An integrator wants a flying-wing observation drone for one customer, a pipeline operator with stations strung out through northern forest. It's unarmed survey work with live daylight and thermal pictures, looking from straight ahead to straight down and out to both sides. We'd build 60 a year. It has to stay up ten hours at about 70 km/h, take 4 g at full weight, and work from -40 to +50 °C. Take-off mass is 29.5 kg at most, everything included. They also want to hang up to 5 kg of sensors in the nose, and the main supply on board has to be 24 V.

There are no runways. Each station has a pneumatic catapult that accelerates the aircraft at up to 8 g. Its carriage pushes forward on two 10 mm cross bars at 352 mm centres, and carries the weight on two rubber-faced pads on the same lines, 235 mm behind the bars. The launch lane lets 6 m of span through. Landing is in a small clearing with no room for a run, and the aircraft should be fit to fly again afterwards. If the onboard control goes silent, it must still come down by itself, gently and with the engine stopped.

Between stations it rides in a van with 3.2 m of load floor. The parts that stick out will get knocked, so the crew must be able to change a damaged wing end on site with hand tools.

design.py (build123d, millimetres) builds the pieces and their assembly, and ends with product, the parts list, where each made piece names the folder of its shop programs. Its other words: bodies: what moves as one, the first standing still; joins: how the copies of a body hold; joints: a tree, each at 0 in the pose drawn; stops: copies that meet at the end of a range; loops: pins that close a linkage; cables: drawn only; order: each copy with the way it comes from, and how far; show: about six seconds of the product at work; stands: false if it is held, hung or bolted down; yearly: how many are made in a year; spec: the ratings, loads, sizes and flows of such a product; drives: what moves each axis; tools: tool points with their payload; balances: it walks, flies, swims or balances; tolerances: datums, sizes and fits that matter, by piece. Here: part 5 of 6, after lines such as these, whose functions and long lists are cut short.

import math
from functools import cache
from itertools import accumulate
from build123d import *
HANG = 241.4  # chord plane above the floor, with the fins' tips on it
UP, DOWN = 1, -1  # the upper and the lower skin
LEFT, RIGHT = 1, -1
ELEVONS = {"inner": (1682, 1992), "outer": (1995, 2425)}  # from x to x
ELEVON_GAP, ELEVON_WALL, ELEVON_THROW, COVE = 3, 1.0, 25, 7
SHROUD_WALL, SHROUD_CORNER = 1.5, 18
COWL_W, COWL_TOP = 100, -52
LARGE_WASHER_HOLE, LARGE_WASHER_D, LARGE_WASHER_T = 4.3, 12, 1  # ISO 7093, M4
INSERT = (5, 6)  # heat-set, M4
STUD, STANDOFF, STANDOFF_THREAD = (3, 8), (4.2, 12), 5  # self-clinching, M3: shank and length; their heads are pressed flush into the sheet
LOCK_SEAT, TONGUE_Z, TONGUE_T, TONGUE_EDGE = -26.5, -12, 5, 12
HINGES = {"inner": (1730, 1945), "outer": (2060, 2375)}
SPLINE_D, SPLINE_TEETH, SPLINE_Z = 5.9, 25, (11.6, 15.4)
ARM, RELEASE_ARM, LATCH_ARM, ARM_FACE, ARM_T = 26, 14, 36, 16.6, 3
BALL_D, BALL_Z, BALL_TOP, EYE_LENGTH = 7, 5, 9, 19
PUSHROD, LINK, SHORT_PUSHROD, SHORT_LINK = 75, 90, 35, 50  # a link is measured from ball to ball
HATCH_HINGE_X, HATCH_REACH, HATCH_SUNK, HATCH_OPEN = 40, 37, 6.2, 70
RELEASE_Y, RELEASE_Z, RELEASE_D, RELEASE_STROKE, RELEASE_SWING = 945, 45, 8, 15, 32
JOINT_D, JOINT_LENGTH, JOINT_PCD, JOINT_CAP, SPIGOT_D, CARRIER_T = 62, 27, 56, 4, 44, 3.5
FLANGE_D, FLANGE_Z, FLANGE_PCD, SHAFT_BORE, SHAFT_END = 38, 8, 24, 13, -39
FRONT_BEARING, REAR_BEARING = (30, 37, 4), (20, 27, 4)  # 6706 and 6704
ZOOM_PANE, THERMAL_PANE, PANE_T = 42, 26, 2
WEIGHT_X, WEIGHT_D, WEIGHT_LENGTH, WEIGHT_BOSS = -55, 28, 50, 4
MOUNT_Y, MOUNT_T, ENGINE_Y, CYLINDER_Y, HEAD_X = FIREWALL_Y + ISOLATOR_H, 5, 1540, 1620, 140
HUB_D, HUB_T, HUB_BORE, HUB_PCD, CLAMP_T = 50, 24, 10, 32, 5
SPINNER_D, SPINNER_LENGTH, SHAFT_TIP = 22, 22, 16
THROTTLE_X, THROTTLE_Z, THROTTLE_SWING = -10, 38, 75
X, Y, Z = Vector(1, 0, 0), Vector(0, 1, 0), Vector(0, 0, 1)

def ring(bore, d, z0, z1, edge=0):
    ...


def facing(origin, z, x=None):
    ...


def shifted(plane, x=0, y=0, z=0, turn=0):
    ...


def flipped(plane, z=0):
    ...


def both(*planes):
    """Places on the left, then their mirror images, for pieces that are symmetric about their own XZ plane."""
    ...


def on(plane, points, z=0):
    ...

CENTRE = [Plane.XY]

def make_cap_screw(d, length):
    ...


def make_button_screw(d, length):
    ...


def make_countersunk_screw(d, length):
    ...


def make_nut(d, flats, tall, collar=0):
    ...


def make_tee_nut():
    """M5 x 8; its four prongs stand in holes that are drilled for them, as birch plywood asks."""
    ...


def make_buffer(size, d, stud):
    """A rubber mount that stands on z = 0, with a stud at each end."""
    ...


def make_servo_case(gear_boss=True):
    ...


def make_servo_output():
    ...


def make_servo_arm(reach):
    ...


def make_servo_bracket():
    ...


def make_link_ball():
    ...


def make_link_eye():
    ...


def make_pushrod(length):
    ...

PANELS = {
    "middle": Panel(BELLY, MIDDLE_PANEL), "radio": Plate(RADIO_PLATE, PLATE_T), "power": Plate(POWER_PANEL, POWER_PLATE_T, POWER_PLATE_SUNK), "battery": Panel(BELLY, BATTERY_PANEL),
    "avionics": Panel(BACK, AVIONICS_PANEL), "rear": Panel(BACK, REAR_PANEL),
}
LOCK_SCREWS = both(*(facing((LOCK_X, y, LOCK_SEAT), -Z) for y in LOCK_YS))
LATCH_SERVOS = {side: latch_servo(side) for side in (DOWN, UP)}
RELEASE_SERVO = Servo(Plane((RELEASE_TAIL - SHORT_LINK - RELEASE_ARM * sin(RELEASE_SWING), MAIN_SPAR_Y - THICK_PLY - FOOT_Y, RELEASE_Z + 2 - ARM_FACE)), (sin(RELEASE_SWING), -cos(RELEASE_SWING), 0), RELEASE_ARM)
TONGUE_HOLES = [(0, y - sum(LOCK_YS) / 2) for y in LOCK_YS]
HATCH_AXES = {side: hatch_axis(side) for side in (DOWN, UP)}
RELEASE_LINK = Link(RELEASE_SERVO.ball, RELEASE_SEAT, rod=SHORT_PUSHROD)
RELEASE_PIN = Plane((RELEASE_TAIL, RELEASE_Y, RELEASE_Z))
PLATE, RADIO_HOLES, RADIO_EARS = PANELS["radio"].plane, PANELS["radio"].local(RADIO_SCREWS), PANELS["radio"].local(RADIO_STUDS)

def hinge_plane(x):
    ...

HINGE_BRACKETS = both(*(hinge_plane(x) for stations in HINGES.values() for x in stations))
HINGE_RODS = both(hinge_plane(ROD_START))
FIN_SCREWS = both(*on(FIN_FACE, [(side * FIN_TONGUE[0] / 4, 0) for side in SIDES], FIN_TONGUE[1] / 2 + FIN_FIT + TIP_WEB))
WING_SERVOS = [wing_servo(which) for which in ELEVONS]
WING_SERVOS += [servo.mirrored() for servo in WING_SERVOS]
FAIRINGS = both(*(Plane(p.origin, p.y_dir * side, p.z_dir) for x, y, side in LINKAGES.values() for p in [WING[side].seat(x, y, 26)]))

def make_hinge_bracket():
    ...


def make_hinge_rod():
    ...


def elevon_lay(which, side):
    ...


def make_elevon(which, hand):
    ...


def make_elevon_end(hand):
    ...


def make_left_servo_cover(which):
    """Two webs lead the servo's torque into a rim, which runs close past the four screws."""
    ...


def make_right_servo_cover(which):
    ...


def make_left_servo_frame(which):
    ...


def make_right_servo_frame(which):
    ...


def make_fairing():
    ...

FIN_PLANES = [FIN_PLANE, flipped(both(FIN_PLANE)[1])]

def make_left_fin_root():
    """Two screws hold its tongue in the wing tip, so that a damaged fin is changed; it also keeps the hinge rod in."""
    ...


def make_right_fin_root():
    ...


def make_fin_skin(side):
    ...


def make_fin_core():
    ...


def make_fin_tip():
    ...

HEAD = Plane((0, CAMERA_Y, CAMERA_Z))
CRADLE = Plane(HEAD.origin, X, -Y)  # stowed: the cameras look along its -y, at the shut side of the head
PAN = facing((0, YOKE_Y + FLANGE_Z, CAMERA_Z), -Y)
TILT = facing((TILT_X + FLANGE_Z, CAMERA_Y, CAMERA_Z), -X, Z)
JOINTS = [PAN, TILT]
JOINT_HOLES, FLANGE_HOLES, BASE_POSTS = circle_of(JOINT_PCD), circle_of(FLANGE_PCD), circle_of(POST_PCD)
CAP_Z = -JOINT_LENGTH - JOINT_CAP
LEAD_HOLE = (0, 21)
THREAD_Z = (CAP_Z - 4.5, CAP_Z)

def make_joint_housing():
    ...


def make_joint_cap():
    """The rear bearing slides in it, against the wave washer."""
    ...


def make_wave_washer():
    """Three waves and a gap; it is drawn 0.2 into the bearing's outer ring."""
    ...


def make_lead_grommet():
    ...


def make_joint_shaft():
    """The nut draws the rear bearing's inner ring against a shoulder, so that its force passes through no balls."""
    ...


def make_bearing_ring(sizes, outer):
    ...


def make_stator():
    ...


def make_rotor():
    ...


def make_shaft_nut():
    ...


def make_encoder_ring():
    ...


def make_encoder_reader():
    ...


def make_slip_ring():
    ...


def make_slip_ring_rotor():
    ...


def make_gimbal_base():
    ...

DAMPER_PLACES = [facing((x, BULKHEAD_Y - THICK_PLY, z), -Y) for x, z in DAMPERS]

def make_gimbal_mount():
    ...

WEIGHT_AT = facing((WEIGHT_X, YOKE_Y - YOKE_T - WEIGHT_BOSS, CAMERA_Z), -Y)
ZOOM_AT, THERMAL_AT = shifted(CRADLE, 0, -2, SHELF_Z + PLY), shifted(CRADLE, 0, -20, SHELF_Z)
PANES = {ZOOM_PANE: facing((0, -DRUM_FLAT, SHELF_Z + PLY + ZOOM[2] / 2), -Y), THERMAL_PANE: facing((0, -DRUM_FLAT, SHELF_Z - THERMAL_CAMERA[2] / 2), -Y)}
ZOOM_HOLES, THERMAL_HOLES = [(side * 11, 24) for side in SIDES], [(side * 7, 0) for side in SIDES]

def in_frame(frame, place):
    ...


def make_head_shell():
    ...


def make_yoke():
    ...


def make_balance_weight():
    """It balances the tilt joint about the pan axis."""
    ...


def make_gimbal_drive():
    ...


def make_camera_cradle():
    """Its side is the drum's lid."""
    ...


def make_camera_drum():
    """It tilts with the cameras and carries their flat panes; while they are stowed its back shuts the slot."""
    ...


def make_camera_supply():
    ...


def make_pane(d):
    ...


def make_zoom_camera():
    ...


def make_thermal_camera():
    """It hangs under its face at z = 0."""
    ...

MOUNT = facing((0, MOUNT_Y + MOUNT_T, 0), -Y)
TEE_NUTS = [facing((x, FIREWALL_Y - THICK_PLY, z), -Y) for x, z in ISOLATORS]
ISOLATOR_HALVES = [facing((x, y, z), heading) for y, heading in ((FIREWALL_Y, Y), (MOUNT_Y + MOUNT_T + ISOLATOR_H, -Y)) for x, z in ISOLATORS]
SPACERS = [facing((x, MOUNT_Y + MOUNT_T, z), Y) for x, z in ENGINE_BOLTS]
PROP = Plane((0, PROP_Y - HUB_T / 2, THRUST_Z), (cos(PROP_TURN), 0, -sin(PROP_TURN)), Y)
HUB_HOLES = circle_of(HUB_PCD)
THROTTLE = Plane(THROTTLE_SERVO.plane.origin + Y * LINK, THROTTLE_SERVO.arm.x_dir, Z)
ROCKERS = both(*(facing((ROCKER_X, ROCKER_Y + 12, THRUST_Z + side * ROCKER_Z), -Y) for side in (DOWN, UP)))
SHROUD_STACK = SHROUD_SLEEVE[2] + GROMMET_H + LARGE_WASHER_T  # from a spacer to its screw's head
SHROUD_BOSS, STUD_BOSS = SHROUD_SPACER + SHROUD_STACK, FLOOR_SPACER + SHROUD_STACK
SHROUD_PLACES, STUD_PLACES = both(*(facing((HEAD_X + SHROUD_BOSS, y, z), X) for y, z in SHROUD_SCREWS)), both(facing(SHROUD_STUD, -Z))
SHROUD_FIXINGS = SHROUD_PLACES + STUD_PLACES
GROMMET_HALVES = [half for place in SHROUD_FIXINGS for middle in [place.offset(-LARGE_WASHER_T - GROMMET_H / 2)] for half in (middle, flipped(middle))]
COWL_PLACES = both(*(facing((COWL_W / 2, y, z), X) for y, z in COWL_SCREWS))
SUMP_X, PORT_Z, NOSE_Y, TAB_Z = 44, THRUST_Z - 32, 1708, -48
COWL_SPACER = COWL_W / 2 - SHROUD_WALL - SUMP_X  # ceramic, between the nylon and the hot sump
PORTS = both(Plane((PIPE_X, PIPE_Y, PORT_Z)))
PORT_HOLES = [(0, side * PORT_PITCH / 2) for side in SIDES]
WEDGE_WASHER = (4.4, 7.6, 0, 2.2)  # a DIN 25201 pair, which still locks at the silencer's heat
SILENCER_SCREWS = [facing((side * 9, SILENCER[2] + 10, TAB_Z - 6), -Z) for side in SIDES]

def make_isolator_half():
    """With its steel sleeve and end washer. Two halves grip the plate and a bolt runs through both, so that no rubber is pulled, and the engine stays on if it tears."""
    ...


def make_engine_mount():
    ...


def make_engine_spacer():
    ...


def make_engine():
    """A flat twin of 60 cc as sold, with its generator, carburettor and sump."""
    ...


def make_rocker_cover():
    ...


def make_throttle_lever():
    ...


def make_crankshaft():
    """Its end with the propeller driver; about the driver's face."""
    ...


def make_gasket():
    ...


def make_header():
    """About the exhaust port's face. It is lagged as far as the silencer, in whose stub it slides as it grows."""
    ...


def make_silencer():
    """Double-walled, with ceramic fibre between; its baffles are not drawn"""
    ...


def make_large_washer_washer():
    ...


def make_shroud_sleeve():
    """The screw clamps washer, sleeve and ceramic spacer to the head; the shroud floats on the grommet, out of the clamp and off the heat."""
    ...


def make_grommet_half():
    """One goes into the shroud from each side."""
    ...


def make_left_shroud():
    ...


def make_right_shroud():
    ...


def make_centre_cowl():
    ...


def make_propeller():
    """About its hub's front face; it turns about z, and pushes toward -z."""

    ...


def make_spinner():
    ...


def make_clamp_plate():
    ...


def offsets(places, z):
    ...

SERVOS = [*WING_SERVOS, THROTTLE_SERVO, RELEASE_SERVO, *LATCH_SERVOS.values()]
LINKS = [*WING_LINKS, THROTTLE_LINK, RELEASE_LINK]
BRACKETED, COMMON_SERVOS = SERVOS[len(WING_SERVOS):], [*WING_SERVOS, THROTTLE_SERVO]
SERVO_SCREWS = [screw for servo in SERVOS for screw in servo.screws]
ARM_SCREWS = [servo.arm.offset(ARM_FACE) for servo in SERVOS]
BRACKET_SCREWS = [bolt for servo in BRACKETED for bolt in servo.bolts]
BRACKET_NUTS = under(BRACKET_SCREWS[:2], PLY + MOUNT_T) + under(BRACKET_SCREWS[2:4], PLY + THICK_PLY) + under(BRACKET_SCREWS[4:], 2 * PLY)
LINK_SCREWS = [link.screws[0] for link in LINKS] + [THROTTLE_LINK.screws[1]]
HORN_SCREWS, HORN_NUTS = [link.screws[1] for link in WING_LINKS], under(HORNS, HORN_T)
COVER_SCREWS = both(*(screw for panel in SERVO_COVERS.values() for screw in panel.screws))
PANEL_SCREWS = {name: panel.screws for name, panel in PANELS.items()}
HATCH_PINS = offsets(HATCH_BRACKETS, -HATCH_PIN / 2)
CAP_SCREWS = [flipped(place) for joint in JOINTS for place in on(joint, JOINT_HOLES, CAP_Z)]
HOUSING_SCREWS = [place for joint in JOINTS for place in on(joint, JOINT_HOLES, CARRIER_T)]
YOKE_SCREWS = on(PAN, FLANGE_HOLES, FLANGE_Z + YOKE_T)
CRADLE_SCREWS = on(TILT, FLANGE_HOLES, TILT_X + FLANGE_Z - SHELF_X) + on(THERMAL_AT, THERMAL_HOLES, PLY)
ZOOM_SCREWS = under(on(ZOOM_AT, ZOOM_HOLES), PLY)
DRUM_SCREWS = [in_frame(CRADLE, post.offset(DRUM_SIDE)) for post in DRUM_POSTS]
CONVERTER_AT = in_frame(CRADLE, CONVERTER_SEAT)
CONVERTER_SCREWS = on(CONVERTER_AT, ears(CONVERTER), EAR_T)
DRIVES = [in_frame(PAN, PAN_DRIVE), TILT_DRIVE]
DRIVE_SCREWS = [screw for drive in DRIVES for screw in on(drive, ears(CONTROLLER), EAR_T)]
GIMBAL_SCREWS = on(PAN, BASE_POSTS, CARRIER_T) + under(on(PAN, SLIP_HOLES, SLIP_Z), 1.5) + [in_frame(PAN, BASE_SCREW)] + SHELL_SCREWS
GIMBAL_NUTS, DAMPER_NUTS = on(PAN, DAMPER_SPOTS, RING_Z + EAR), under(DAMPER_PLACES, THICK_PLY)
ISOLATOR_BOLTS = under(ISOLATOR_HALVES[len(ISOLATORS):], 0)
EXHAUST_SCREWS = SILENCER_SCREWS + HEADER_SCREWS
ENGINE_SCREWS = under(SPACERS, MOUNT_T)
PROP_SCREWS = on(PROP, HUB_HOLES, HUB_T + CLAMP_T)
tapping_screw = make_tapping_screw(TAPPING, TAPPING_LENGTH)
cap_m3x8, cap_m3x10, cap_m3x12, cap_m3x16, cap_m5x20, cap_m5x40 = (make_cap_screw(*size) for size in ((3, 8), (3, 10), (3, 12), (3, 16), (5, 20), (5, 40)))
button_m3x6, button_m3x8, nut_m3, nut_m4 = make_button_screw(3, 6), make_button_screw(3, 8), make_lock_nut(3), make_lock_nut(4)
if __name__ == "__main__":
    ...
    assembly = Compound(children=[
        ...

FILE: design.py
        *(HINGE_BRACKETS * make_hinge_bracket()),  # Hinge bracket
        *(HINGE_RODS * make_hinge_rod()),  # Hinge rod
        elevon_lay("inner", LEFT).inverse() * make_elevon("inner", LEFT),  # Left inner elevon-1
        elevon_lay("outer", LEFT).inverse() * make_elevon("outer", LEFT),  # Left outer elevon-1
        elevon_lay("inner", RIGHT).inverse() * make_elevon("inner", RIGHT),  # Right inner elevon-1
        elevon_lay("outer", RIGHT).inverse() * make_elevon("outer", RIGHT),  # Right outer elevon-1
        make_elevon_end(LEFT),  # Left elevon end-1
        make_elevon_end(RIGHT),  # Right elevon end-1
        make_left_servo_cover("inner"),  # Left inner servo cover-1
        make_left_servo_cover("outer"),  # Left outer servo cover-1
        make_right_servo_cover("inner"),  # Right inner servo cover-1
        make_right_servo_cover("outer"),  # Right outer servo cover-1
        make_left_servo_frame("inner"),  # Left inner servo frame-1
        make_left_servo_frame("outer"),  # Left outer servo frame-1
        make_right_servo_frame("inner"),  # Right inner servo frame-1
        make_right_servo_frame("outer"),  # Right outer servo frame-1
        *(COVER_SCREWS * tapping_screw),  # Servo cover screw
        *(FAIRINGS * make_fairing()),  # Linkage fairing
        make_left_fin_root(),  # Left fin root-1
        make_right_fin_root(),  # Right fin root-1
        *(FIN_SCREWS * tapping_screw),  # Fin screw
        *(FIN_PLANES * make_fin_core()),  # Fin core
        *(FIN_PLANES * make_fin_skin(UP)),  # Fin skin A
        *(FIN_PLANES * make_fin_skin(DOWN)),  # Fin skin B
        *(FIN_PLANES * make_fin_tip()),  # Fin tip
        *([servo.plane for servo in COMMON_SERVOS] * make_servo_case()),  # Servo case
        *([servo.arm for servo in COMMON_SERVOS] * make_servo_output()),  # Servo output
        RELEASE_SERVO.plane * make_servo_case(gear_boss=False),  # Release servo case-1
        RELEASE_SERVO.arm * make_servo_output(),  # Release servo output-1
        *([servo.plane for servo in LATCH_SERVOS.values()] * make_servo_case(gear_boss=False)),  # Latch servo case
        *([servo.arm for servo in LATCH_SERVOS.values()] * make_servo_output()),  # Latch servo output
        *([servo.arm for servo in SERVOS[:5]] * make_servo_arm(ARM)),  # Servo arm
        RELEASE_SERVO.arm * make_servo_arm(RELEASE_ARM),  # Release arm-1
        *([servo.arm for servo in SERVOS[6:]] * make_servo_arm(LATCH_ARM)),  # Latch arm
        *(ARM_SCREWS * button_m3x6),  # Arm screw
        *(SERVO_SCREWS * tapping_screw),  # Servo screw
        *([servo.plane for servo in BRACKETED] * make_servo_bracket()),  # Servo bracket
        *(BRACKET_SCREWS[:4] * cap_m3x16),  # Long bracket screw
        *(BRACKET_SCREWS[4:] * cap_m3x12),  # Short bracket screw
        *(BRACKET_NUTS * nut_m3),  # Bracket nut
        *([seat for link in LINKS for seat in link.seats] * make_link_ball()),  # Link ball
        *([eye for link in LINKS for eye in link.eyes] * make_link_eye()),  # Link eye
        *([link.rod for link in LINKS[:5]] * make_pushrod(PUSHROD)),  # Pushrod
        RELEASE_LINK.rod * make_pushrod(SHORT_PUSHROD),  # Release rod-1
        *([nut for link in LINKS for nut in link.nuts] * make_nut(3, 5.5, 2.4)),  # Pushrod lock nut
        *(LINK_SCREWS * cap_m3x12),  # Link screw
        *(HORN_SCREWS * cap_m3x16),  # Horn screw
        *(HORN_NUTS * nut_m3),  # Horn nut
        *(JOINTS * make_joint_housing()),  # Joint housing
        *(JOINTS * make_joint_cap()),  # Joint cap
        *([shifted(joint, *LEAD_HOLE) for joint in JOINTS] * make_lead_grommet()),  # Lead grommet
        *(JOINTS * make_joint_shaft()),  # Joint shaft
        *(offsets(JOINTS, -FRONT_BEARING[2]) * make_bearing_ring(FRONT_BEARING, True)),  # Front bearing outer ring
        *(offsets(JOINTS, -FRONT_BEARING[2]) * make_bearing_ring(FRONT_BEARING, False)),  # Front bearing inner ring
        *(offsets(JOINTS, CAP_Z) * make_bearing_ring(REAR_BEARING, True)),  # Rear bearing outer ring
        *(offsets(JOINTS, CAP_Z) * make_bearing_ring(REAR_BEARING, False)),  # Rear bearing inner ring
        *(offsets(JOINTS, -JOINT_LENGTH) * make_wave_washer()),  # Wave washer
        *(JOINTS * make_stator()),  # Motor stator
        *(JOINTS * make_rotor()),  # Motor rotor
        *(JOINTS * make_shaft_nut()),  # Shaft nut
        *(JOINTS * make_encoder_ring()),  # Encoder ring
        *(JOINTS * make_encoder_reader()),  # Encoder reader
        *(CAP_SCREWS * cap_m3x10),  # Joint cap screw
        *(HOUSING_SCREWS * cap_m3x10),  # Joint housing screw
        PAN * make_slip_ring(),  # Slip ring-1
        PAN * make_slip_ring_rotor(),  # Slip ring rotor-1
        PAN * make_gimbal_base(),  # Gimbal base-1
        PAN * make_gimbal_mount(),  # Gimbal mount-1
        *(DAMPER_PLACES * make_buffer(15, 4, 10)),  # Gimbal damper
        *(GIMBAL_NUTS * nut_m4),  # Gimbal nut
        *(DAMPER_NUTS * make_nut(4, 7, 3.2)),  # Damper nut
        HEAD * make_yoke(),  # Yoke-1
        *(YOKE_SCREWS * cap_m3x10),  # Yoke screw
        WEIGHT_AT * make_balance_weight(),  # Balance weight-1
        WEIGHT_AT * ring(4, INSERT[0], -INSERT[1], 0),  # Weight insert-1
        WEIGHT_AT.offset(WEIGHT_LENGTH) * make_cap_screw(4, 55),  # Weight screw-1
        *(DRIVES * make_gimbal_drive()),  # Gimbal drive
        *(DRIVE_SCREWS * tapping_screw),  # Drive screw
        CRADLE * make_camera_cradle(),  # Camera cradle-1
        CRADLE * make_camera_drum(),  # Camera drum-1
        in_frame(CRADLE, PANES[ZOOM_PANE]) * make_pane(ZOOM_PANE),  # Zoom pane-1
        in_frame(CRADLE, PANES[THERMAL_PANE]) * make_pane(THERMAL_PANE),  # Thermal pane-1
        *(DRUM_SCREWS * tapping_screw),  # Drum screw
        *(CRADLE_SCREWS * make_countersunk_screw(3, 8)),  # Cradle screw
        ZOOM_AT * make_zoom_camera(),  # Zoom camera-1
        *(ZOOM_SCREWS * cap_m3x8),  # Zoom camera screw
        THERMAL_AT * make_thermal_camera(),  # Thermal camera-1
        CONVERTER_AT * make_camera_supply(),  # Camera supply-1
        *(CONVERTER_SCREWS * tapping_screw),  # Camera supply screw
        HEAD * make_head_shell(),  # Head shell-1
        *(GIMBAL_SCREWS * tapping_screw),  # Gimbal screw
        *(ISOLATOR_HALVES * make_isolator_half()),  # Isolator half
        *(ISOLATOR_BOLTS * cap_m5x40),  # Isolator bolt
        *(TEE_NUTS * make_tee_nut()),  # Tee nut
        MOUNT * make_engine_mount(),  # Engine mount-1
        *(SPACERS * make_engine_spacer()),  # Engine spacer
        *(ENGINE_SCREWS * make_cap_screw(5, 90)),  # Engine bolt
        make_engine(),  # Engine-1
        *(ROCKERS * make_rocker_cover()),  # Rocker cover
        THROTTLE * make_throttle_lever(),  # Throttle lever-1
        PROP * make_crankshaft(),  # Crankshaft-1
        make_silencer(),  # Silencer-1
        *(PORTS * make_gasket()),  # Exhaust gasket
        *(PORTS * make_header()),  # Header
        *(EXHAUST_SCREWS * ring(*WEDGE_WASHER)),  # Exhaust washer
        *(offsets(EXHAUST_SCREWS, WEDGE_WASHER[-1]) * make_cap_screw(4, 16)),  # Exhaust screw
        *(SHROUD_PLACES * ring(4.3, 8, -SHROUD_BOSS, -SHROUD_STACK)),  # Shroud spacer
        *(STUD_PLACES * ring(4.3, 8, -STUD_BOSS, -SHROUD_STACK)),  # Shroud floor spacer
        *(SHROUD_FIXINGS * make_shroud_sleeve()),  # Shroud sleeve
        *(GROMMET_HALVES * make_grommet_half()),  # Shroud grommet half
        *([place.offset(-LARGE_WASHER_T) for place in SHROUD_FIXINGS] * make_large_washer_washer()),  # Shroud washer
        make_left_shroud(),  # Left shroud-1
        make_right_shroud(),  # Right shroud-1
        *(SHROUD_PLACES * make_cap_screw(4, 30)),  # Shroud screw
        *(STUD_PLACES * make_cap_screw(4, 40)),  # Shroud floor screw
        make_centre_cowl(),  # Centre cowl-1
        *(offsets(COWL_PLACES, -SHROUD_WALL) * ring(3.2, 8, -COWL_SPACER, 0)),  # Cowl spacer
        *(COWL_PLACES * make_button_screw(3, 12)),  # Cowl screw
        PROP * make_propeller(),  # Propeller-1
        PROP.offset(HUB_T) * make_clamp_plate(),  # Propeller clamp plate-1
        *(PROP_SCREWS * cap_m5x40),  # Propeller bolt
        PROP.offset(HUB_T + CLAMP_T) * make_spinner(),  # Spinner-1
    ])
    assembly.move(Pos(0, 0, HANG))


# ---------------------------------------------------------------- the product

GREY, NYLON, PLYWOOD = "#c4c3bd paint", "white plastic", "plywood"
HANDS = {"Left": LEFT, "Right": RIGHT}
ELEVON_NAMES = [f"{hand} {which}" for hand in HANDS for which in ELEVONS]
AXES = [f"{name.lower()} elevon" for name in ELEVON_NAMES] + ["throttle", "canopy release", "belly latch", "top latch"]
ARMS = [*(f"Servo arm-{k}" for k in range(1, 6)), "Release arm-1", "Latch arm-1", "Latch arm-2"]
CASES, OUTPUTS = ([*(f"Servo {part}-{k}" for k in range(1, 6)), f"Release servo {part}-1", f"Latch servo {part}-1", f"Latch servo {part}-2"] for part in ("case", "output"))
RODS = [*(f"Pushrod-{k}" for k in range(1, 6)), "Release rod-1"]
BRACKET_BOLTS = [f"{length} bracket screw-{n}" for length in ("Long", "Short") for n in range(1, 5)]
ENGINE = "four-stroke flat twin petrol motor 60 cc, 3 kW, with 150 W generator, carburettor and Hall speed sensor"
SERVO = "hobby servo standard 60 g, digital, sealed to IP67, for -40 C, 180 deg, 2 N m"
STRONG_SERVO = "hobby servo standard 80 g, brushless, sealed to IP67, for -40 C, 180 deg, 4.5 N m"

EXHAUST = "exhaust set for a 60 cc flat twin"
MOTOR = "brushless frameless motor set, 50 mm stator, 24 V, 0.25 N m"
ENCODER = "magnetic encoder ring and reader 29, bore 18, absolute 14 bit"
SLIP_RING = "capsule slip ring 12.4, 12 ways of 2 A, with video"
BALL_LINK, TOGGLE = "ball link M3 with hollow ball", "sealed double-pole changeover toggle switch with M12 bush, 28 V 10 A"
CONNECTOR = "keyed blind-mating round connector 20 with floating insert, 6 poles of 8 A"


def world(point):
    return [round(v, 3) for v in Vector(point) + Z * HANG]


def way(vector):
    return [round(v, 5) for v in Vector(vector).normalized()]


def copies(name, *numbers):
    return [f"{name}-{number}" for number in numbers]


def made(material, finish, *names):
    return {name: {"folder": name.lower().replace(" ", "_"), "material": material, "finish": finish} for name in names}


def standard(size, *names):
    return {name: {"bought": size} for name in names}


def bought(name, material, finish, grams, *threads, **words):
    return {"bought": name, "material": material, "finish": finish, "grams": grams, **({"threads": sum(threads, [])} if threads else {}), **words}


def tapped(places, d, z0, z1, male=False, pitch=None):
    planes = [place if isinstance(place, Plane) else Plane(place) for place in places]
    ends = [[[round(v, 3) for v in plane.offset(z).origin] for z in (z0, z1)] for plane in planes]
    return [{"male": male, "d": d, "pitch": pitch or {3: 0.5, 4: 0.7, 5: 0.8, 6: 1}[d], "from": start, "to": end} for start, end in ends]


PIECES = {
    **made("ASA", GREY, "Lower shell", "Upper shell", "Fin skin A", "Fin skin B", *(f"{hand} {side} skin" for hand in HANDS for side in ("upper", "lower"))),
    **made(PLYWOOD, "birch", "Tray bearer", "Front spar", "Main spar", "Deck", "Upper deck", "Anchor rib", "Partition", "Bay side", "Bay wall", "Rear spar", "Inner rib", "Pin doubler", "Battery bar", "Wing spar", "Rear web"),
    **made(PLYWOOD, "black paint", "Nose bulkhead", "Firewall", "Root rib", "Wing root rib"),
    **made(PLYWOOD, GREY, "Tail cheek", "Cove rib"),
    **made("PA6", GREY, "Nose hood"),
    **made("PA12", GREY, "Belly hatch", "Belly hatch tail", "Top hatch", "Latch cap", "Middle panel", "Battery panel", "Avionics cover", "Rear cover", "Linkage fairing", "Fin tip", "Centre cowl", "Bridle saddle"),
    **made("PA12", GREY, *(f"{hand} {piece}" for hand in HANDS for piece in ("rest", "wing tip", "tip tail", "elevon end", "fin root", "shroud")), *(f"{name} {piece}" for name in ELEVON_NAMES for piece in ("elevon", "servo cover"))),
    **made("PA12", "#8d8c88 paint", "Left strip", "Right strip"),
    **made("PA12", "#cfd0d4 paint", "Head shell", "Camera drum", "Gimbal mount"),
    **made("PA12", "dark grey plastic", "Hood lip", "Hood post", "Middle frame", "Power frame", "Battery frame", "Radio frame", "Avionics frame", "Rear frame", *(f"{name} servo frame" for name in ELEVON_NAMES)),
    **made("PA12", NYLON, "Left lock block", "Right lock block", "Left root block", "Right root block", "Left nose lap", "Right nose lap", "Tray", "Pitot socket", "Hatch bracket", "Hinge bracket", "Servo bracket", "Yoke", "Camera cradle"),
    **made("PA6", NYLON, "Fuel tank"),
    **made("aluminium 5052-H32", "#4f5252 paint", "Radio plate"),
    **made("aluminium 5052-H32", GREY, "Power panel"),
    **made("aluminium 6061-T6", "aluminium", "Lock tongue", "Backing plate", "Lug plate", "Bridle eye", "Engine mount", "Engine spacer", "Propeller clamp plate", "Joint housing", "Joint cap", "Joint shaft"),
    **made("aluminium 6061-T6", "black anodised", "Gimbal base"),
    **made("aluminium 7075-T6", "grey anodised", "Release block"),
    **made("aluminium 7075-T6", GREY, "Launch lug"),
    **made("stainless steel 304", "stainless steel", "Wear plate"),
    **made("stainless steel 303", "stainless steel", "Release pin"),
    **made("brass C360", "brass", "Balance weight"),
    **made("FR4", "green", "Power board"),
    # Machine screws and plain nuts that have no lock nut or lock washer are set with thread lock; those in the engine take the grade for 230 C.
    **standard("TAPPING 2.9x9.5", "Hood screw", "Wear plate screw", "Middle panel screw", "Power panel screw", "Battery panel screw", "Battery bar screw", "Radio plate screw", "Avionics cover screw", "Rear cover screw", "Tray screw", "Servo cover screw", "Servo screw", "Fin screw", "Drum screw", "Drive screw", "Camera supply screw", "Gimbal screw"),
    **standard("ISO7380 M3x6", "Arm screw", "Board screw"),
    **standard("ISO7380 M3x8 A2", "Radio screw"),
    **standard("ISO7380 M3x12", "Cowl screw"),
    **standard("ISO7380 M4x20", "Lock screw"),
    **standard("ISO10642 M3x8", "Cradle screw"),
    **standard("ISO4762 M3x8", "Zoom camera screw"),
    **standard("ISO4762 M3x10", "Joint cap screw", "Joint housing screw", "Yoke screw"),
    **standard("ISO4762 M3x12", "Short bracket screw", "Link screw"),
    **standard("ISO4762 M3x16", "Long bracket screw", "Horn screw"),
    **standard("ISO4762 M3x20", "Release guide screw"),
    **standard("ISO4762 M4x16", "Exhaust screw"),
    **standard("ISO4762 M4x30 A2", "Shroud screw"),
    **standard("ISO4762 M4x40 A2", "Shroud floor screw"),
    **standard("ISO4762 M4x50", "Blower screw"),
    **standard("ISO4762 M4x55", "Weight screw"),
    **standard("ISO4762 M5x20", "Release bolt", "Eye bolt"),
    **standard("ISO4762 M5x40", "Propeller bolt", "Isolator bolt"),
    **standard("ISO4762 M5x90", "Engine bolt"),
    **standard("ISO4762 M6x20", "Lug bolt"),
    **standard("ISO10511 M3", "Bracket nut", "Horn nut", "Stud nut"),
    **standard("ISO10511 M4", "Blower nut", "Gimbal nut"),
    **standard("ISO7040 M5", "Eye nut"),
    **standard("ISO4032 M3", "Pushrod lock nut"),
    **standard("ISO4032 M4", "Damper nut"),
    **standard("ISO4035 M4", "Nipple nut"),
    **standard("ISO7089 M5", "Eye washer"),
    **standard("ISO7089 M6", "Lug washer"),
    **standard("ISO2338 3x14", "Hatch pin"),
    **standard("ISO2338 4x28", "Lug pin"),
    **standard("ISO2338 10x30", "Incidence pin"),
    **standard("ROD M3x75", "Pushrod"),
    **standard("ROD M3x35", "Release rod"),
    **standard("INSERT M4x6", "Weight insert"),
    **standard("STUD M3x8", "Plate stud"),
    "Panel stud": {"bought": "STUD M3x8", "finish": GREY},  # the heads of studs and standoffs are painted over with the power panel
    "Board standoff": bought("blind clinch standoff BSO-M3-12, for 1 mm sheet", "zinc steel", GREY, 1.11, tapped(CENTRE, 3, STANDOFF[1], STANDOFF[1] - STANDOFF_THREAD)),
    "Tee nut": bought("tee nut M5 x 8, four prongs, steel", "mild steel", "zinc steel", 2.7, tapped(CENTRE, 5, -6.8, 1.2)),
    "Release bush": bought("wrapped composite bush 8 x 10 x 12, bronze-backed PTFE", "bronze and PTFE", "bronze", 2.5),
    "Wave washer": bought("wave spring washer 26.7 x 23.8 for a 6704 bearing, 30 N at 1.4, free height 2.6", "stainless spring steel", "steel", 0.3, flexible=True),
    "Cowl spacer": bought("round spacer M3 x 4.5, bore 3.2, outside 8, steatite", "steatite ceramic", NYLON, 0.5),
    "Spinner": bought("spinner nut M10 x 1, 22 x 22", "aluminium", "#c2c5c8 paint", 14, tapped(CENTRE, HUB_BORE, 0, 13, pitch=1)),
    "Exhaust washer": bought("wedge lock washer pair M4, 4.4 x 7.6 x 2.2, stainless 1.4404", "stainless steel", "stainless steel", 0.5),
    "Eye bush": bought("flanged rope fairlead bush 8.5 x 12 x 5, polished stainless", "stainless steel", "stainless steel", 4.2),
    "Shroud spacer": bought("round spacer M4 x 12, bore 4.3, outside 8, steatite", "steatite ceramic", NYLON, 1.2),
    "Shroud floor spacer": bought("round spacer M4 x 20, bore 4.3, outside 8, steatite", "steatite ceramic", NYLON, 1.9),
    "Shroud sleeve": bought("flanged grommet sleeve M4, 6 x 7, flange 12 x 1, stainless", "stainless steel", "stainless steel", 1.5),
    "Shroud grommet half": bought("flanged silicone bush 9 x 6 x 3.5, flange 14 x 2, for -60 to 200 C", "silicone rubber", "grey rubber", 0.35),
    "Shroud washer": bought("large or penny washer ISO7093 M4, 12 x 1, zinc steel", "mild steel", "zinc steel", 0.77),
    "Latch seal": bought("self-adhesive washer 14 x 20 x 2.5, closed-cell silicone sponge", "silicone foam", "black rubber", 0.15),
    "Centre sleeve": bought("carbon tube 38 x 36.1 x 347", "carbon fibre laminate", "black", 60),
    "Wing sleeve": bought("carbon tube 38 x 36.1 x 202", "carbon fibre laminate", "black", 35),
    "Wing joiner": bought("roll-wrapped carbon tube 36 x 33 x 545, ground", "carbon fibre laminate", "black", 137),
    "Hinge rod": bought("carbon rod 3 x 876", "carbon fibre laminate", "black", 10),
    **{f"{hand} {side} spar cap": bought("pultruded carbon strip 15 x 2 x 1970", "carbon fibre laminate", "black", 92) for hand in HANDS for side in ("upper", "lower")},
    **{f"{side} centre cap": bought("pultruded square carbon rod 6 x 6 x 1006", "carbon fibre laminate", "black", 56) for side in ("Upper", "Lower")},
    **{f"{hand} nose strip": bought("balsa leading edge stock 8 x 25 x 1960", "balsa", "pine", 24) for hand in HANDS},
    **{f"{hand} {which} core": bought(f"hot-wire cut wing core, {which} part, EPS 20 kg/m3", "expanded polystyrene", NYLON, grams) for hand in HANDS for which, grams in (("nose", 134), ("rear", 372))},
    **{
        name: bought(f"cut sandwich core, {name.lower()}, PMI 32 kg/m3", "PMI rigid foam", NYLON, grams)
        for name, grams in {"Left lower front core": 45, "Right lower front core": 32, "Roof core": 38, **{f"{hand} {which} core": grams for hand in HANDS for which, grams in (("upper front", 47), ("middle", 52), ("tail", 39))}}.items()
    },
    "Fin core": bought("hot-wire cut fin core, XPS 30 kg/m3", "extruded polystyrene", NYLON, 17),
    "Wing socket": bought(f"socket of {CONNECTOR}", "PBT-GF30", "black plastic", 12),
    "Wing plug": bought(f"plug of {CONNECTOR}", "PBT-GF30", "black plastic", 13),
    "Parachute": bought("parachute 12.6 m2 with 40 N spring pilot chute, bag and 4 mm UHMWPE bridle", "ripstop nylon fabric", "orange fabric", 1350),
    "Landing cushion": bought("landing air cushion 150 l with non-return flap and relief valve, folded", "coated nylon fabric", "grey fabric", 700),
    "Cushion blower": bought("brushless high-pressure fan 60 x 38, 24 V 22 W, 700 Pa", "PBT-GF30", "black plastic", 130),
    "Main switch": bought("sealed snap-in rocker switch, 28 V 16 A", "PA66", "black plastic", 4),
    "Ignition switch": bought(TOGGLE, "brass", "chrome", 24, tapped(CENTRE, 12, -1, 7, True, 1)),
    "Ignition switch nut": bought("panel nut M12 x 1", "brass", "chrome", 1.1, tapped(CENTRE, 12, 0, 2.5, pitch=1)),
    "Bay drain": bought("bulkhead hose nipple 4 mm", "stainless steel", "stainless steel", 1.5, tapped(CENTRE, 4, 0, -5, True)),
    "Tank vent": bought("bulkhead hose nipple 4 mm", "brass", "brass", 1.5, tapped(CENTRE, 4, 0, -5, True)),
    "Aerial socket": bought("SMA bulkhead jack", "brass", "brass", 6, tapped(CENTRE, 6.35, 0, -8, True, 0.706)),
    "Aerial nut": bought("SMA panel nut 1/4-36", "brass", "brass", 0.4, tapped(CENTRE, 6.35, 0, 2, pitch=0.706)),
    "Pitot tube": bought("pitot-static tube 6 x 124", "aluminium", "#e0541c paint", 8),
    "Servo regulator": bought("twin step-down servo supply 28 V to 7.4 V, 2 x 10 A, with an electronic fuse at each outlet", "aluminium", "blue anodised", 70),
    "Generator regulator": bought("three-phase rectifier and regulator module for a 150 W generator, 25.2 V 6 A", "aluminium", "black anodised", 80),
    "Telemetry aerial": bought("adhesive dipole antenna 868 MHz, 120 x 14", "polyimide and copper", "black plastic", 3),
    "Video aerial": bought("adhesive dipole antenna 2.4 GHz, 60 x 14", "polyimide and copper", "black plastic", 2),
    "Parachute trigger": bought("parachute trigger 7.4 V with its own protected cell for -40 C, attitude sensor, watchdog, safety input, 2 kPa pressure switch, three 5 A servo outlets and two 5 V outputs, for ignition cut and blower", "aluminium", "#8c1420 paint", 65),
    "Ignition unit": bought("twin-cylinder electronic ignition unit 24 V, shielded", "aluminium", "aluminium", 160),
    "Reserve battery": bought("lithium polymer battery pack 22.2 V 0.3 Ah for -40 C, with charge regulator and protection, in a case with screw ears", "lithium cells in PVC", "blue plastic", 70),
    "Battery": bought("lithium-ion battery pack 6S2P 22.2 V 6 Ah in an insulating jacket, with 10 W heater and thermostat, charge regulator, protection and thermistor", "lithium cells in PVC", "blue plastic", 660),
    "Radio": bought("telemetry modem and video transmitter 24 V 15 W", "aluminium", "black anodised", 420, tapped(RADIO_HOLES, 3, 0, -8)),
    "Satellite antenna": bought("GNSS antenna and compass module 48 mm", "ABS", "black plastic", 35),
    "Autopilot": bought("autopilot 5 V 4 W with inertial and air data sensors, shielded", "aluminium", "black anodised", 240),
    "Filler cap": bought("expanding fuel plug 20 mm", "rubber NBR", "black plastic", 12),
    "Filler sleeve": bought("push-in filler sleeve 24 x 50, bore 20", "rubber NBR", "black rubber", 8),
    "Filler grommet": bought("rubber grommet 36 for a 42 mm hole", "rubber NBR", "black rubber", 3),
    "Feed elbow": bought("push-in tank elbow 8 mm for 3 mm fuel hose", "rubber NBR", "black plastic", 2),
    "Vent valve": bought("push-in tank vent elbow 8 mm with roll-over valve; lets air in at 0.003 bar, and relieves at 0.03 bar", "rubber NBR", "black plastic", 4),
    "Tank strap": bought("hook-and-loop cinch strap 20 x 750", "nylon fabric", "black fabric", 14, flexible=True),
    "Firewall grommet": bought("oval cable grommet 40 x 22", "rubber NBR", "black rubber", 2),
    "Lead grommet": bought("cable grommet 3.5 for a 5 mm hole", "rubber NBR", "black rubber", 0.1),
    "Servo case": bought(SERVO, "PA6, glass-filled", "black plastic", 58.8),
    "Servo output": bought(SERVO, "brass", "brass", 1.2, tapped(CENTRE, 3, SPLINE_Z[1], SPLINE_Z[1] - 5.4)),
    **{f"{which} servo case": bought(STRONG_SERVO, "aluminium", "black anodised", 78.8) for which in ("Release", "Latch")},
    **{f"{which} servo output": bought(STRONG_SERVO, "steel", "steel", 1.2, tapped(CENTRE, 3, SPLINE_Z[1], SPLINE_Z[1] - 5.4)) for which in ("Release", "Latch")},
    "Servo arm": bought("servo arm 25T, 26 mm, tapped M3", "aluminium", "aluminium", 2, tapped([(ARM, 0)], 3, ARM_FACE, ARM_FACE - ARM_T)),
    "Release arm": bought("servo arm 25T, 14 mm, tapped M3", "aluminium", "aluminium", 1.4, tapped([(RELEASE_ARM, 0)], 3, ARM_FACE, ARM_FACE - ARM_T)),
    "Latch arm": bought("servo arm 25T, 36 mm", "aluminium", "#8c1420 paint", 2),
    "Link ball": bought(BALL_LINK, "brass", "nickel", 1),
    "Link eye": bought(BALL_LINK, "PA6", "black plastic", 1, tapped([facing((0, 0, 0), X)], 3, EYE_LENGTH, 6.5)),
    **{f"Front bearing {which} ring": bought("thin section ball bearing 6706, 30 x 37 x 4", "bearing steel", "steel", 4) for which in ("outer", "inner")},
    **{f"Rear bearing {which} ring": bought("thin section ball bearing 6704, 20 x 27 x 4", "bearing steel", "steel", 3) for which in ("outer", "inner")},
    "Motor stator": bought(MOTOR, "laminated silicon steel and copper", "copper", 84.5),
    "Motor rotor": bought(MOTOR, "steel ring with neodymium magnets", "nickel", 32.5),
    "Shaft nut": bought("slotted bearing lock nut M20 x 1, thin", "steel", "blackened steel", 9, tapped(CENTRE, 20, CAP_Z - 1, CAP_Z - 4, pitch=1)),
    "Encoder ring": bought(ENCODER, "ferrite", "black", 5),
    "Encoder reader": bought(ENCODER, "PBT-GF30", "black plastic", 2),
    "Slip ring": bought(SLIP_RING, "PC", "black plastic", 9),
    "Slip ring rotor": bought(SLIP_RING, "PC", "black plastic", 2),
    "Gimbal damper": bought("rubber buffer mount 15 x 15 M4, two studs 10 mm", "rubber on zinc steel", "black rubber", 8.2, tapped(CENTRE, 4, 0, -10, True), tapped(CENTRE, 4, 15, 25, True)),
    "Isolator half": bought("half of a two-piece fail-safe vibration mount 22 x 12 for M5, with sleeve and snubbing washer", "rubber NBR on zinc steel", "black rubber", 11),
    "Gimbal drive": bought("gimbal servo drive 24 V, 7 A peak at the motor, 1.5 A from the supply, with inertial sensor and CAN", "aluminium", "black anodised", 22),
    "Camera supply": bought("twin step-down converter module, 18 to 30 V in, 12 V 0.5 A and 5 V 0.5 A out, with video and control passed through", "aluminium", "blue anodised", 12),
    "Zoom pane": bought("optical window 42 x 2, N-BK7, coated", "glass", "clear", 7),
    "Thermal pane": bought("infrared window 26 x 2, germanium, hard-coated for 8 to 14 um", "germanium", "#2b2f38 paint", 5.7),
    "Zoom camera": bought("daylight block camera, 20 x zoom, 12 V 3 W", "aluminium and glass", "black anodised", 230, tapped(ZOOM_HOLES, 3, 0, 7)),
    "Thermal camera": bought("uncooled thermal camera core 640 x 512 with 24 mm lens, 5 V 1 W", "aluminium and germanium", "black anodised", 70, tapped(THERMAL_HOLES, 3, 0, -7)),
    "Engine": bought(
        ENGINE, "aluminium", "#2a2a2c paint", 2350,
        tapped(SPACERS, 5, ENGINE_Y - MOUNT_Y - MOUNT_T, ENGINE_Y - MOUNT_Y - MOUNT_T + 13), tapped(SHROUD_PLACES, 4, -SHROUD_BOSS, -SHROUD_BOSS - 12),
        tapped(COWL_PLACES, 3, SUMP_X - COWL_W / 2, -14), tapped(SILENCER_SCREWS, 4, -6, -18),
        tapped(STUD_PLACES, 4, -STUD_BOSS, -STUD_BOSS - 12), *(tapped(on(port, PORT_HOLES), 4, 0, 12) for port in PORTS),
    ),
    "Rocker cover": bought(ENGINE, "aluminium", "chrome", 10),
    "Throttle lever": bought(ENGINE, "steel", "steel", 6, tapped([(ARM, 0)], 3, ARM_FACE, ARM_FACE - ARM_T)),
    "Crankshaft": bought(ENGINE, "steel", "steel", 330, tapped(HUB_HOLES, 5, 0, -14), tapped(CENTRE, HUB_BORE, HUB_T + 1, HUB_T + SHAFT_TIP, True, 1)),
    "Silencer": bought(f"insulated double-walled silencer of an {EXHAUST}", "stainless steel", "#3a2c24 paint", 260),
    "Header": bought(f"flanged header pipe 12 with ceramic fibre lagging, of an {EXHAUST}", "stainless steel", "#3a2c24 paint", 42),
    "Exhaust gasket": bought(f"port gasket of an {EXHAUST}", "copper", "copper", 3),
    "Propeller": bought("two-blade composite pusher propeller 22 x 14", "carbon fibre laminate", "#c2c5c8 paint", 150),
}
for piece, planned in {
    "Lock tongue": tapped(TONGUE_HOLES, 4, 0, TONGUE_T),
    "Joint shaft": tapped(FLANGE_HOLES, 3, FLANGE_Z, FLANGE_Z - 7.5) + tapped(CENTRE, 20, THREAD_Z[0], THREAD_Z[1], True, 1),
}.items():
    PIECES[piece]["threads"] = planned


def bodies():
    moving = {}
    for k, axis in enumerate(AXES, 1):
        moving[f"{axis} servo"] = [OUTPUTS[k - 1], ARMS[k - 1], f"Arm screw-{k}"]
        if k <= len(LINKS):
            moving[f"{axis} servo"] += [f"Link ball-{2 * k - 1}", f"Link screw-{k}"]
            moving[f"{axis} rod"] = [RODS[k - 1], *copies("Link eye", 2 * k - 1, 2 * k), *copies("Pushrod lock nut", 2 * k - 1, 2 * k)]
            moving[axis] = [f"Link ball-{2 * k}"]
    for k, name in enumerate(ELEVON_NAMES, 1):
        moving[AXES[k - 1]] += [f"{name} elevon-1", f"Horn screw-{k}", f"Horn nut-{k}"]
    for hand in HANDS:
        moving[f"{hand.lower()} outer elevon"].append(f"{hand} elevon end-1")
    moving["throttle"] += ["Throttle lever-1", "Link screw-7"]
    moving["canopy release"] += ["Release pin-1", "Release guide screw-1"]
    moving["belly hatch"] = ["Belly hatch-1", "Belly hatch tail-1", *copies("Hatch pin", 1, 2)]
    moving["top hatch"] = ["Top hatch-1", *copies("Hatch pin", 3, 4)]
    moving["propeller"] = ["Crankshaft-1", "Propeller-1", "Propeller clamp plate-1", "Spinner-1", *copies("Propeller bolt", 1, 2, 3, 4)]
    turning = ("Joint shaft", "Front bearing inner ring", "Rear bearing inner ring", "Motor rotor", "Shaft nut", "Encoder ring")
    standing = ("Joint housing", "Joint cap", "Front bearing outer ring", "Rear bearing outer ring", "Motor stator", "Encoder reader", "Lead grommet", "Wave washer", "Gimbal drive")
    moving["camera pan"] = [
        *(f"{name}-1" for name in turning), *(f"{name}-2" for name in standing), *copies("Joint cap screw", 5, 6, 7, 8), *copies("Joint housing screw", 5, 6, 7, 8), *copies("Yoke screw", 1, 2, 3, 4),
        *copies("Drive screw", 3, 4), *copies("Gimbal screw", 8, 9), "Slip ring rotor-1", "Yoke-1", "Balance weight-1", "Weight insert-1", "Weight screw-1", "Head shell-1",
    ]
    moving["camera tilt"] = [
        *(f"{name}-2" for name in turning), "Camera cradle-1", "Zoom camera-1", "Thermal camera-1", *copies("Cradle screw", *range(1, 7)), *copies("Zoom camera screw", 1, 2),
        "Camera drum-1", "Zoom pane-1", "Thermal pane-1", *copies("Drum screw", 1, 2, 3), "Camera supply-1", *copies("Camera supply screw", 1, 2),
    ]
    return {"airframe": [], **moving}


def joins():
    def glue(first, *others):
        return [[first, other, "glue"] for other in others]

    cross = ["Front spar-1", "Bay wall-1", "Rear spar-1", "Firewall-1"]
    listed = glue("Lower shell-1", "Nose bulkhead-1", *cross, "Main spar-1", "Middle frame-1", "Power frame-1", "Battery frame-1", "Radio frame-1")
    listed += glue("Lower shell-1", "Latch cap-1", *(f"{hand} {piece}-1" for hand in HANDS for piece in ("rest", "strip", "lock block")))
    listed += glue("Upper shell-1", "Lower shell-1", "Nose bulkhead-1", *cross, "Main spar-1", "Partition-1", "Avionics frame-1", "Rear frame-1", "Roof core-1", "Bridle saddle-1")
    listed += glue("Bay wall-1", "Telemetry aerial-1", "Video aerial-1", "Upper deck-1", "Middle frame-1") + glue("Bridle eye-1", "Eye bush-1")
    listed += glue("Pitot socket-1", "Front spar-1", "Pitot tube-1") + glue("Nose hood-1", "Hood lip-1", "Hood post-1", "Hood post-2")
    listed += glue("Deck-1", "Front spar-1", "Main spar-1", "Partition-1", "Bay side-1", "Bay side-2", "Landing cushion-1")
    listed += glue("Main spar-1", "Upper centre cap-1", "Lower centre cap-1", "Upper deck-1", *copies("Hatch bracket", 1, 2)) + glue("Partition-1", *copies("Hatch bracket", 3, 4))
    listed += glue("Belly hatch-1", "Belly hatch tail-1", *copies("Hatch pin", 1, 2)) + glue("Top hatch-1", *copies("Hatch pin", 3, 4))
    listed += glue("Avionics cover-1", "Satellite antenna-1") + glue("Camera drum-1", "Zoom pane-1", "Thermal pane-1") + glue("Joint shaft-1", "Slip ring rotor-1")
    listed += [["Fuel tank-1", plug, "press"] for plug in ("Filler sleeve-1", "Filler grommet-1", "Feed elbow-1", "Vent valve-1")] + [["Filler sleeve-1", "Filler cap-1", "press"]]
    listed += [["Power panel-1", name, "press"] for name in copies("Board standoff", *range(1, 7)) + copies("Panel stud", *range(1, 9))]
    listed += [["Radio plate-1", name, "press"] for name in copies("Plate stud", *range(1, 5))] + glue("Latch servo case-2", "Latch seal-1")
    listed += glue("Firewall-1", *copies("Tee nut", 1, 2, 3, 4))
    listed += [["Main switch-1", "Lower shell-1", "snap"], ["Parachute-1", "Deck-1", "rests"], ["Weight insert-1", "Yoke-1", "press"]]
    for n, hand in enumerate(HANDS, 1):
        skins, caps = ([f"{hand} {side} {piece}-1" for side in ("upper", "lower")] for piece in ("skin", "spar cap"))
        strip, nose, rear, tip, root = (f"{hand} {piece}-1" for piece in ("nose strip", "nose core", "rear core", "wing tip", "root block"))
        frames = [f"{hand} {which} servo frame-1" for which in ELEVONS]
        listed += glue(f"Tray bearer-{n}", "Nose bulkhead-1", "Front spar-1", "Tray-1")
        listed += glue(f"Inner rib-{n}", *cross, "Main spar-1", "Deck-1", "Upper deck-1", "Partition-1", "Lower shell-1", "Upper shell-1", f"Centre sleeve-{n}", f"Lug plate-{n}", "Roof core-1")
        for side, names in (("Upper", ("upper front core", "middle core")), ("Lower", ("lower front core",))):
            listed += glue(f"{side} shell-1", *(f"{hand} {name}-1" for name in (*names, "tail core", "nose lap"))) + glue(f"Inner rib-{n}", *(f"{hand} {name}-1" for name in names))
        listed += glue(f"Anchor rib-{n}", "Partition-1", "Main spar-1", "Bay wall-1", "Upper deck-1", "Bridle saddle-1") + glue(f"Bay side-{n}", "Front spar-1", "Partition-1")
        listed += glue(f"Root rib-{n}", "Main spar-1", "Rear spar-1", "Lower shell-1", "Upper shell-1", f"Centre sleeve-{n}", f"Pin doubler-{2 * n - 1}", f"Wing socket-{n}")
        listed += glue(f"Tail cheek-{n}", "Lower shell-1") + glue("Firewall-1", f"Firewall grommet-{n}")
        listed += [["Release block-1", f"Release bush-{n}", "press"], [f"Launch lug-{n}", f"Lug pin-{n}", "press"], [f"Tank strap-{n}", "Fuel tank-1", "tie"], [f"Tank strap-{n}", "Middle panel-1", "tie"]]
        listed += glue(f"Wing root rib-{n}", f"Wing spar-{n}", root, nose, rear, f"Wing sleeve-{n}", f"Pin doubler-{2 * n}", f"Incidence pin-{n}", f"Wing plug-{n}", f"Lock tongue-{n}")
        listed += glue(f"Wing spar-{n}", *caps, root, nose, rear, tip) + glue(root, *caps, f"Wing sleeve-{n}") + glue(f"Wing sleeve-{n}", f"Wing joiner-{n}")
        listed += glue(nose, strip, *caps) + glue(rear, *caps, *frames, f"Rear web-{n}", f"Cove rib-{n}")
        for skin_name, cap in zip(skins, caps):
            listed += glue(skin_name, cap, strip, nose, rear, tip, f"Wing root rib-{n}", f"Rear web-{n}", f"Cove rib-{n}")
        listed += glue(skins[0], f"Linkage fairing-{2 * n - 1}") + glue(skins[1], *frames) + glue(f"{hand} outer servo cover-1", f"Linkage fairing-{2 * n}")
        listed += glue(tip, f"{hand} tip tail-1") + glue(f"{hand} outer elevon-1", f"{hand} elevon end-1")
        listed += glue(f"Rear web-{n}", tip, *copies("Hinge bracket", *range(4 * n - 3, 4 * n + 1)))
        for blade in (f"Fin skin A-{n}", f"Fin skin B-{n}"):
            listed += glue(blade, f"{hand} fin root-1", f"Fin core-{n}", f"Fin tip-{n}")
        listed += glue(f"Joint housing-{n}", f"Motor stator-{n}") + glue(f"Joint shaft-{n}", f"Motor rotor-{n}", f"Encoder ring-{n}") + glue(f"Joint cap-{n}", f"Encoder reader-{n}")
        listed.append([f"Joint cap-{n}", f"Lead grommet-{n}", "press"])
    return listed


def hinge(name, moves, plane, limits=None, parent="airframe", **words):
    return {"name": name, "type": "hinge", "on": parent, "moves": moves, "at": world(plane.origin), "axis": way(plane.z_dir), **({"range": limits} if limits else {}), **words}


def joints():
    listed = [hinge("camera pan", "camera pan", PAN), hinge("camera tilt", "camera tilt", TILT, [0, 200], "camera pan"), hinge("propeller", "propeller", PROP)]
    for axis, x, side in zip(AXES, [stations[0] for stations in HINGES.values()] * 2, (0, 0, 1, 1)):
        listed.append(hinge(axis, axis, flipped(both(hinge_plane(x))[1]) if side else hinge_plane(x), [-ELEVON_THROW, ELEVON_THROW]))
    listed.append(hinge("throttle", "throttle", THROTTLE, [0, THROTTLE_SWING]))
    listed.append({"name": "canopy release", "type": "slide", "on": "airframe", "moves": "canopy release", "at": world(RELEASE_PIN.origin), "axis": way(-X), "range": [0, RELEASE_STROKE]})
    for axis, servo, link in zip(AXES, SERVOS, LINKS):
        listed.append(hinge(f"{axis} servo", f"{axis} servo", servo.plane))
        listed.append({"name": f"{axis} rod", "type": "ball", "on": f"{axis} servo", "moves": f"{axis} rod", "at": world(link.ends[0]), "axis": way(link.seats[0].z_dir)})
    for n, (side, name) in enumerate(((DOWN, "belly"), (UP, "top")), 1):
        listed.append(hinge(f"{name} latch", f"{name} latch servo", LATCH_SERVOS[side].plane, [0, 90]))
        listed.append(hinge(f"{name} hatch", f"{name} hatch", HATCH_AXES[side], [0, HATCH_OPEN], after={f"{name} latch": 90}, holds_by=[f"Latch arm-{n}", f"{name.capitalize()} hatch-1"]))
    return listed


def drives():
    listed = [{"joint": name, "by": [f"Motor stator-{n}", f"Motor rotor-{n}"], "rated": 0.25, "peak": 0.7, "speed": 300} for n, name in enumerate(("camera pan", "camera tilt"), 1)]
    listed.append({"joint": "propeller", "by": ["Engine-1", "Crankshaft-1"], "rated": 3.8, "peak": 4.5, "speed": 7500 * 6})
    for k, axis in enumerate(AXES, 1):
        rating = {"rated": 1.5, "peak": 4.5, "speed": 375} if "latch" in axis else {"rated": 107, "peak": 320, "speed": 90} if axis == "canopy release" else {"rated": 0.6, "peak": 1.8, "speed": 375}
        listed.append({"joint": axis, "by": [CASES[k - 1], OUTPUTS[k - 1]], **rating})
    return listed


def put(names, source=Z, travel=300):
    return {"put": [names] if isinstance(names, str) else names, "from": way(source), "travel": travel}


def each(name, places, numbers=None, travel=25, back=False):
    """Screws, nuts and washers, each along its own axis."""
    return [put(f"{name}-{n}", places[n - 1].z_dir * (-1 if back else 1), travel) for n in numbers or range(1, len(places) + 1)]


def group(name, steps, source=Z, travel=300):
    return [{"group": name, "steps": steps}, put(f"@{name}", source, travel)]


def arm_steps(k):
    return [put(ARMS[k - 1], SERVOS[k - 1].plane.z_dir, 20), *each("Arm screw", ARM_SCREWS, [k])]


def servo_steps(k, source, with_arm=True):
    unit = [put([CASES[k - 1], OUTPUTS[k - 1]]), *(arm_steps(k) if with_arm else [])]
    return [*group(f"servo {k}", unit, source, 80), *each("Servo screw", SERVO_SCREWS, range(4 * k - 3, 4 * k + 1))]


def bracket_steps(k):
    n, clear = k - len(WING_SERVOS), -SERVOS[k - 1].plane.y_dir
    bolts = (2 * n - 1, 2 * n)
    return [put(f"Servo bracket-{n}", clear, 40), *(put(BRACKET_BOLTS[bolt - 1], clear, 25) for bolt in bolts), *each("Bracket nut", BRACKET_NUTS, bolts), *servo_steps(k, clear, k <= len(LINKS))]


def link_steps(k):
    link = LINKS[k - 1]
    rod = [put(RODS[k - 1])]
    for n, end in ((2 * k - 1, -link.along), (2 * k, link.along)):
        rod += [put(f"Pushrod lock nut-{n}", end, 30), put([f"Link eye-{n}", f"Link ball-{n}"], end, 30)]
    return [*group(f"link {k}", rod, link.seats[0].z_dir, 40), *each("Link screw", LINK_SCREWS, [k])]


def panel_steps(name, cover, *carried):
    source = PANELS[name].surface.side * Z
    return [*group(cover.lower(), [put(f"{cover}-1"), *carried], source, 200), *each(f"{cover} screw", PANEL_SCREWS[name])]


def hatch_steps(name, side, numbers):
    steps = [put(f"{name} hatch-1"), *([put("Belly hatch tail-1", Z, 20)] if side == DOWN else [])]
    for n in numbers:
        steps += [put(f"Hatch bracket-{n}", -side * Z, 50), *each("Hatch pin", HATCH_PINS, [n], 30)]
    return group(f"{name.lower()} hatch", steps, side * Z, 80)


def wing_steps(n, hand):
    out, fin, rod = X * HANDS[hand], FIN_PLANES[n - 1], HINGE_RODS[n - 1]
    steps = [put(f"Wing spar-{n}"), put(f"{hand} root block-1", Y, 150), put(f"{hand} rear core-1", Y, 1400), put(f"{hand} nose core-1", -Y, 200), put(f"{hand} nose strip-1", -Y, 40)]
    steps += group(f"{hand} root", [put(f"Wing root rib-{n}"), put([f"Pin doubler-{2 * n}", f"Wing plug-{n}", f"Lock tongue-{n}"], out, 60), put(f"Incidence pin-{n}", -out, 40)], -out, 60)
    steps += [put(f"Wing sleeve-{n}", -out, 240), put(f"Wing joiner-{n}", -out, 240)]
    steps += group(f"{hand} rear web", [put(f"Rear web-{n}"), put(copies("Hinge bracket", *range(4 * n - 3, 4 * n + 1)), rod.x_dir, 40)], Y, 200)
    steps += [put(f"Cove rib-{n}", Z, 80), put([f"{hand} {which} servo frame-1" for which in ELEVONS], -Z, 60), put(f"{hand} wing tip-1", rod.z_dir, 260)]
    steps += [put(f"{hand} tip tail-1", Y, 20), {"group": f"{hand} elevon", "steps": [put(f"{hand} outer elevon-1"), put(f"{hand} elevon end-1", rod.z_dir, 20)]}]
    for side, name in ((DOWN, "lower"), (UP, "upper")):
        steps += [put(f"{hand} {name} spar cap-1", Z * side, 150), put(f"{hand} {name} skin-1", Z * side)]
    steps += [{"put": [name], "path": [[round(v, 2) for v in rod.x_dir * 7.5], [0, 150, 0]]} for name in (f"@{hand} elevon", f"{hand} inner elevon-1")]
    steps += each("Hinge rod", HINGE_RODS, [n], 920)
    blade = [put(f"{hand} fin root-1"), put(f"Fin skin A-{n}", fin.z_dir, 40), *(put(f"Fin {piece}-{n}", -fin.z_dir, 40) for piece in ("core", "tip")), put(f"Fin skin B-{n}", -fin.z_dir, 40)]
    steps += [*group(f"{hand} fin", blade, rod.z_dir, 80), *each("Fin screw", FIN_SCREWS, (2 * n - 1, 2 * n))]
    for k, which in enumerate(ELEVONS, 2 * n - 1):
        steps += group(f"{hand} {which} servo", [put(f"{hand} {which} servo cover-1"), *servo_steps(k, SERVOS[k - 1].plane.y_dir * HANDS[hand])], -Z, 100)
        steps += [*each("Servo cover screw", COVER_SCREWS, range(4 * k - 3, 4 * k + 1)), *link_steps(k), *each("Horn screw", HORN_SCREWS, [k]), *each("Horn nut", HORN_NUTS, [k]), *each("Linkage fairing", FAIRINGS, [k], 40)]
    return [*group(f"{hand} wing", steps, out, 400), *each("Lock screw", LOCK_SCREWS, (2 * n - 1, 2 * n), 30)]


def joint_steps(n):
    front = JOINTS[n - 1].z_dir
    return [
        put(f"Joint housing-{n}"), put(f"Motor stator-{n}", -front, 40), put([f"Front bearing outer ring-{n}", f"Front bearing inner ring-{n}"], front, 20), put(f"Joint shaft-{n}", front, 60),
        put(f"Motor rotor-{n}", -front, 40), put(f"Joint cap-{n}", -front, 30), put(f"Lead grommet-{n}", -front, 20), *each("Joint cap screw", CAP_SCREWS, range(4 * n - 3, 4 * n + 1)),
        put(f"Wave washer-{n}", -front, 20), put([f"Rear bearing outer ring-{n}", f"Rear bearing inner ring-{n}"], -front, 20), put(f"Shaft nut-{n}", -front, 20), put([f"Encoder ring-{n}", f"Encoder reader-{n}"], -front, 20),
    ]


def gimbal_steps():
    mount = [put("Gimbal mount-1"), put("Gimbal drive-1", -Y, 60), *each("Drive screw", DRIVE_SCREWS, (1, 2))]
    yoke = [put("Yoke-1"), put("Weight insert-1", -Y, 30), put("Gimbal drive-2", -Y, 150), *each("Drive screw", DRIVE_SCREWS, (3, 4))]
    cradle = [put("Camera cradle-1"), put("Thermal camera-1", -X, 80), *each("Cradle screw", CRADLE_SCREWS, (5, 6), 20)]
    return [
        put("Gimbal base-1"), *group("pan joint", joint_steps(1), Y, 60), *each("Joint housing screw", HOUSING_SCREWS, (1, 2, 3, 4)),
        *group("mount", mount, Y, 60), *each("Gimbal screw", GIMBAL_SCREWS, (1, 2, 3, 4, 7)), put(["Slip ring-1", "Slip ring rotor-1"], Y, 50), *each("Gimbal screw", GIMBAL_SCREWS, (5, 6)),
        *group("yoke", yoke, -Y, 40), *each("Yoke screw", YOKE_SCREWS), *group("tilt joint", joint_steps(2), X, 60), *each("Joint housing screw", HOUSING_SCREWS, (5, 6, 7, 8)),
        *group("cradle", cradle, -X, 120), *each("Cradle screw", CRADLE_SCREWS, (1, 2, 3, 4)), put("Zoom camera-1", -X, 120), *each("Zoom camera screw", ZOOM_SCREWS),
        put("Camera supply-1", -X, 120), *each("Camera supply screw", CONVERTER_SCREWS),
        *group("drum", [put("Camera drum-1"), put(["Zoom pane-1", "Thermal pane-1"], -Z, 20)], -X, 120), *each("Drum screw", DRUM_SCREWS),
        put("Balance weight-1", -Y, 150), put("Weight screw-1", -Y, 150), put("Head shell-1", -Y, 200), *each("Gimbal screw", GIMBAL_SCREWS, (8, 9)),
    ]


def shroud_steps(n, hand):
    fixings = (2 * n - 1, 2 * n, len(SHROUD_PLACES) + n)
    steps = [put(f"{hand} shroud-1"), *each("Shroud grommet half", GROMMET_HALVES, [2 * k - half for k in fixings for half in (1, 0)]), *each("Shroud sleeve", SHROUD_FIXINGS, fixings, back=True)]
    steps += [*each("Shroud spacer", SHROUD_PLACES, fixings[:2], back=True), *each("Shroud floor spacer", STUD_PLACES, [n], back=True)]
    return group(f"{hand} shroud", steps, X * HANDS[hand], 120)
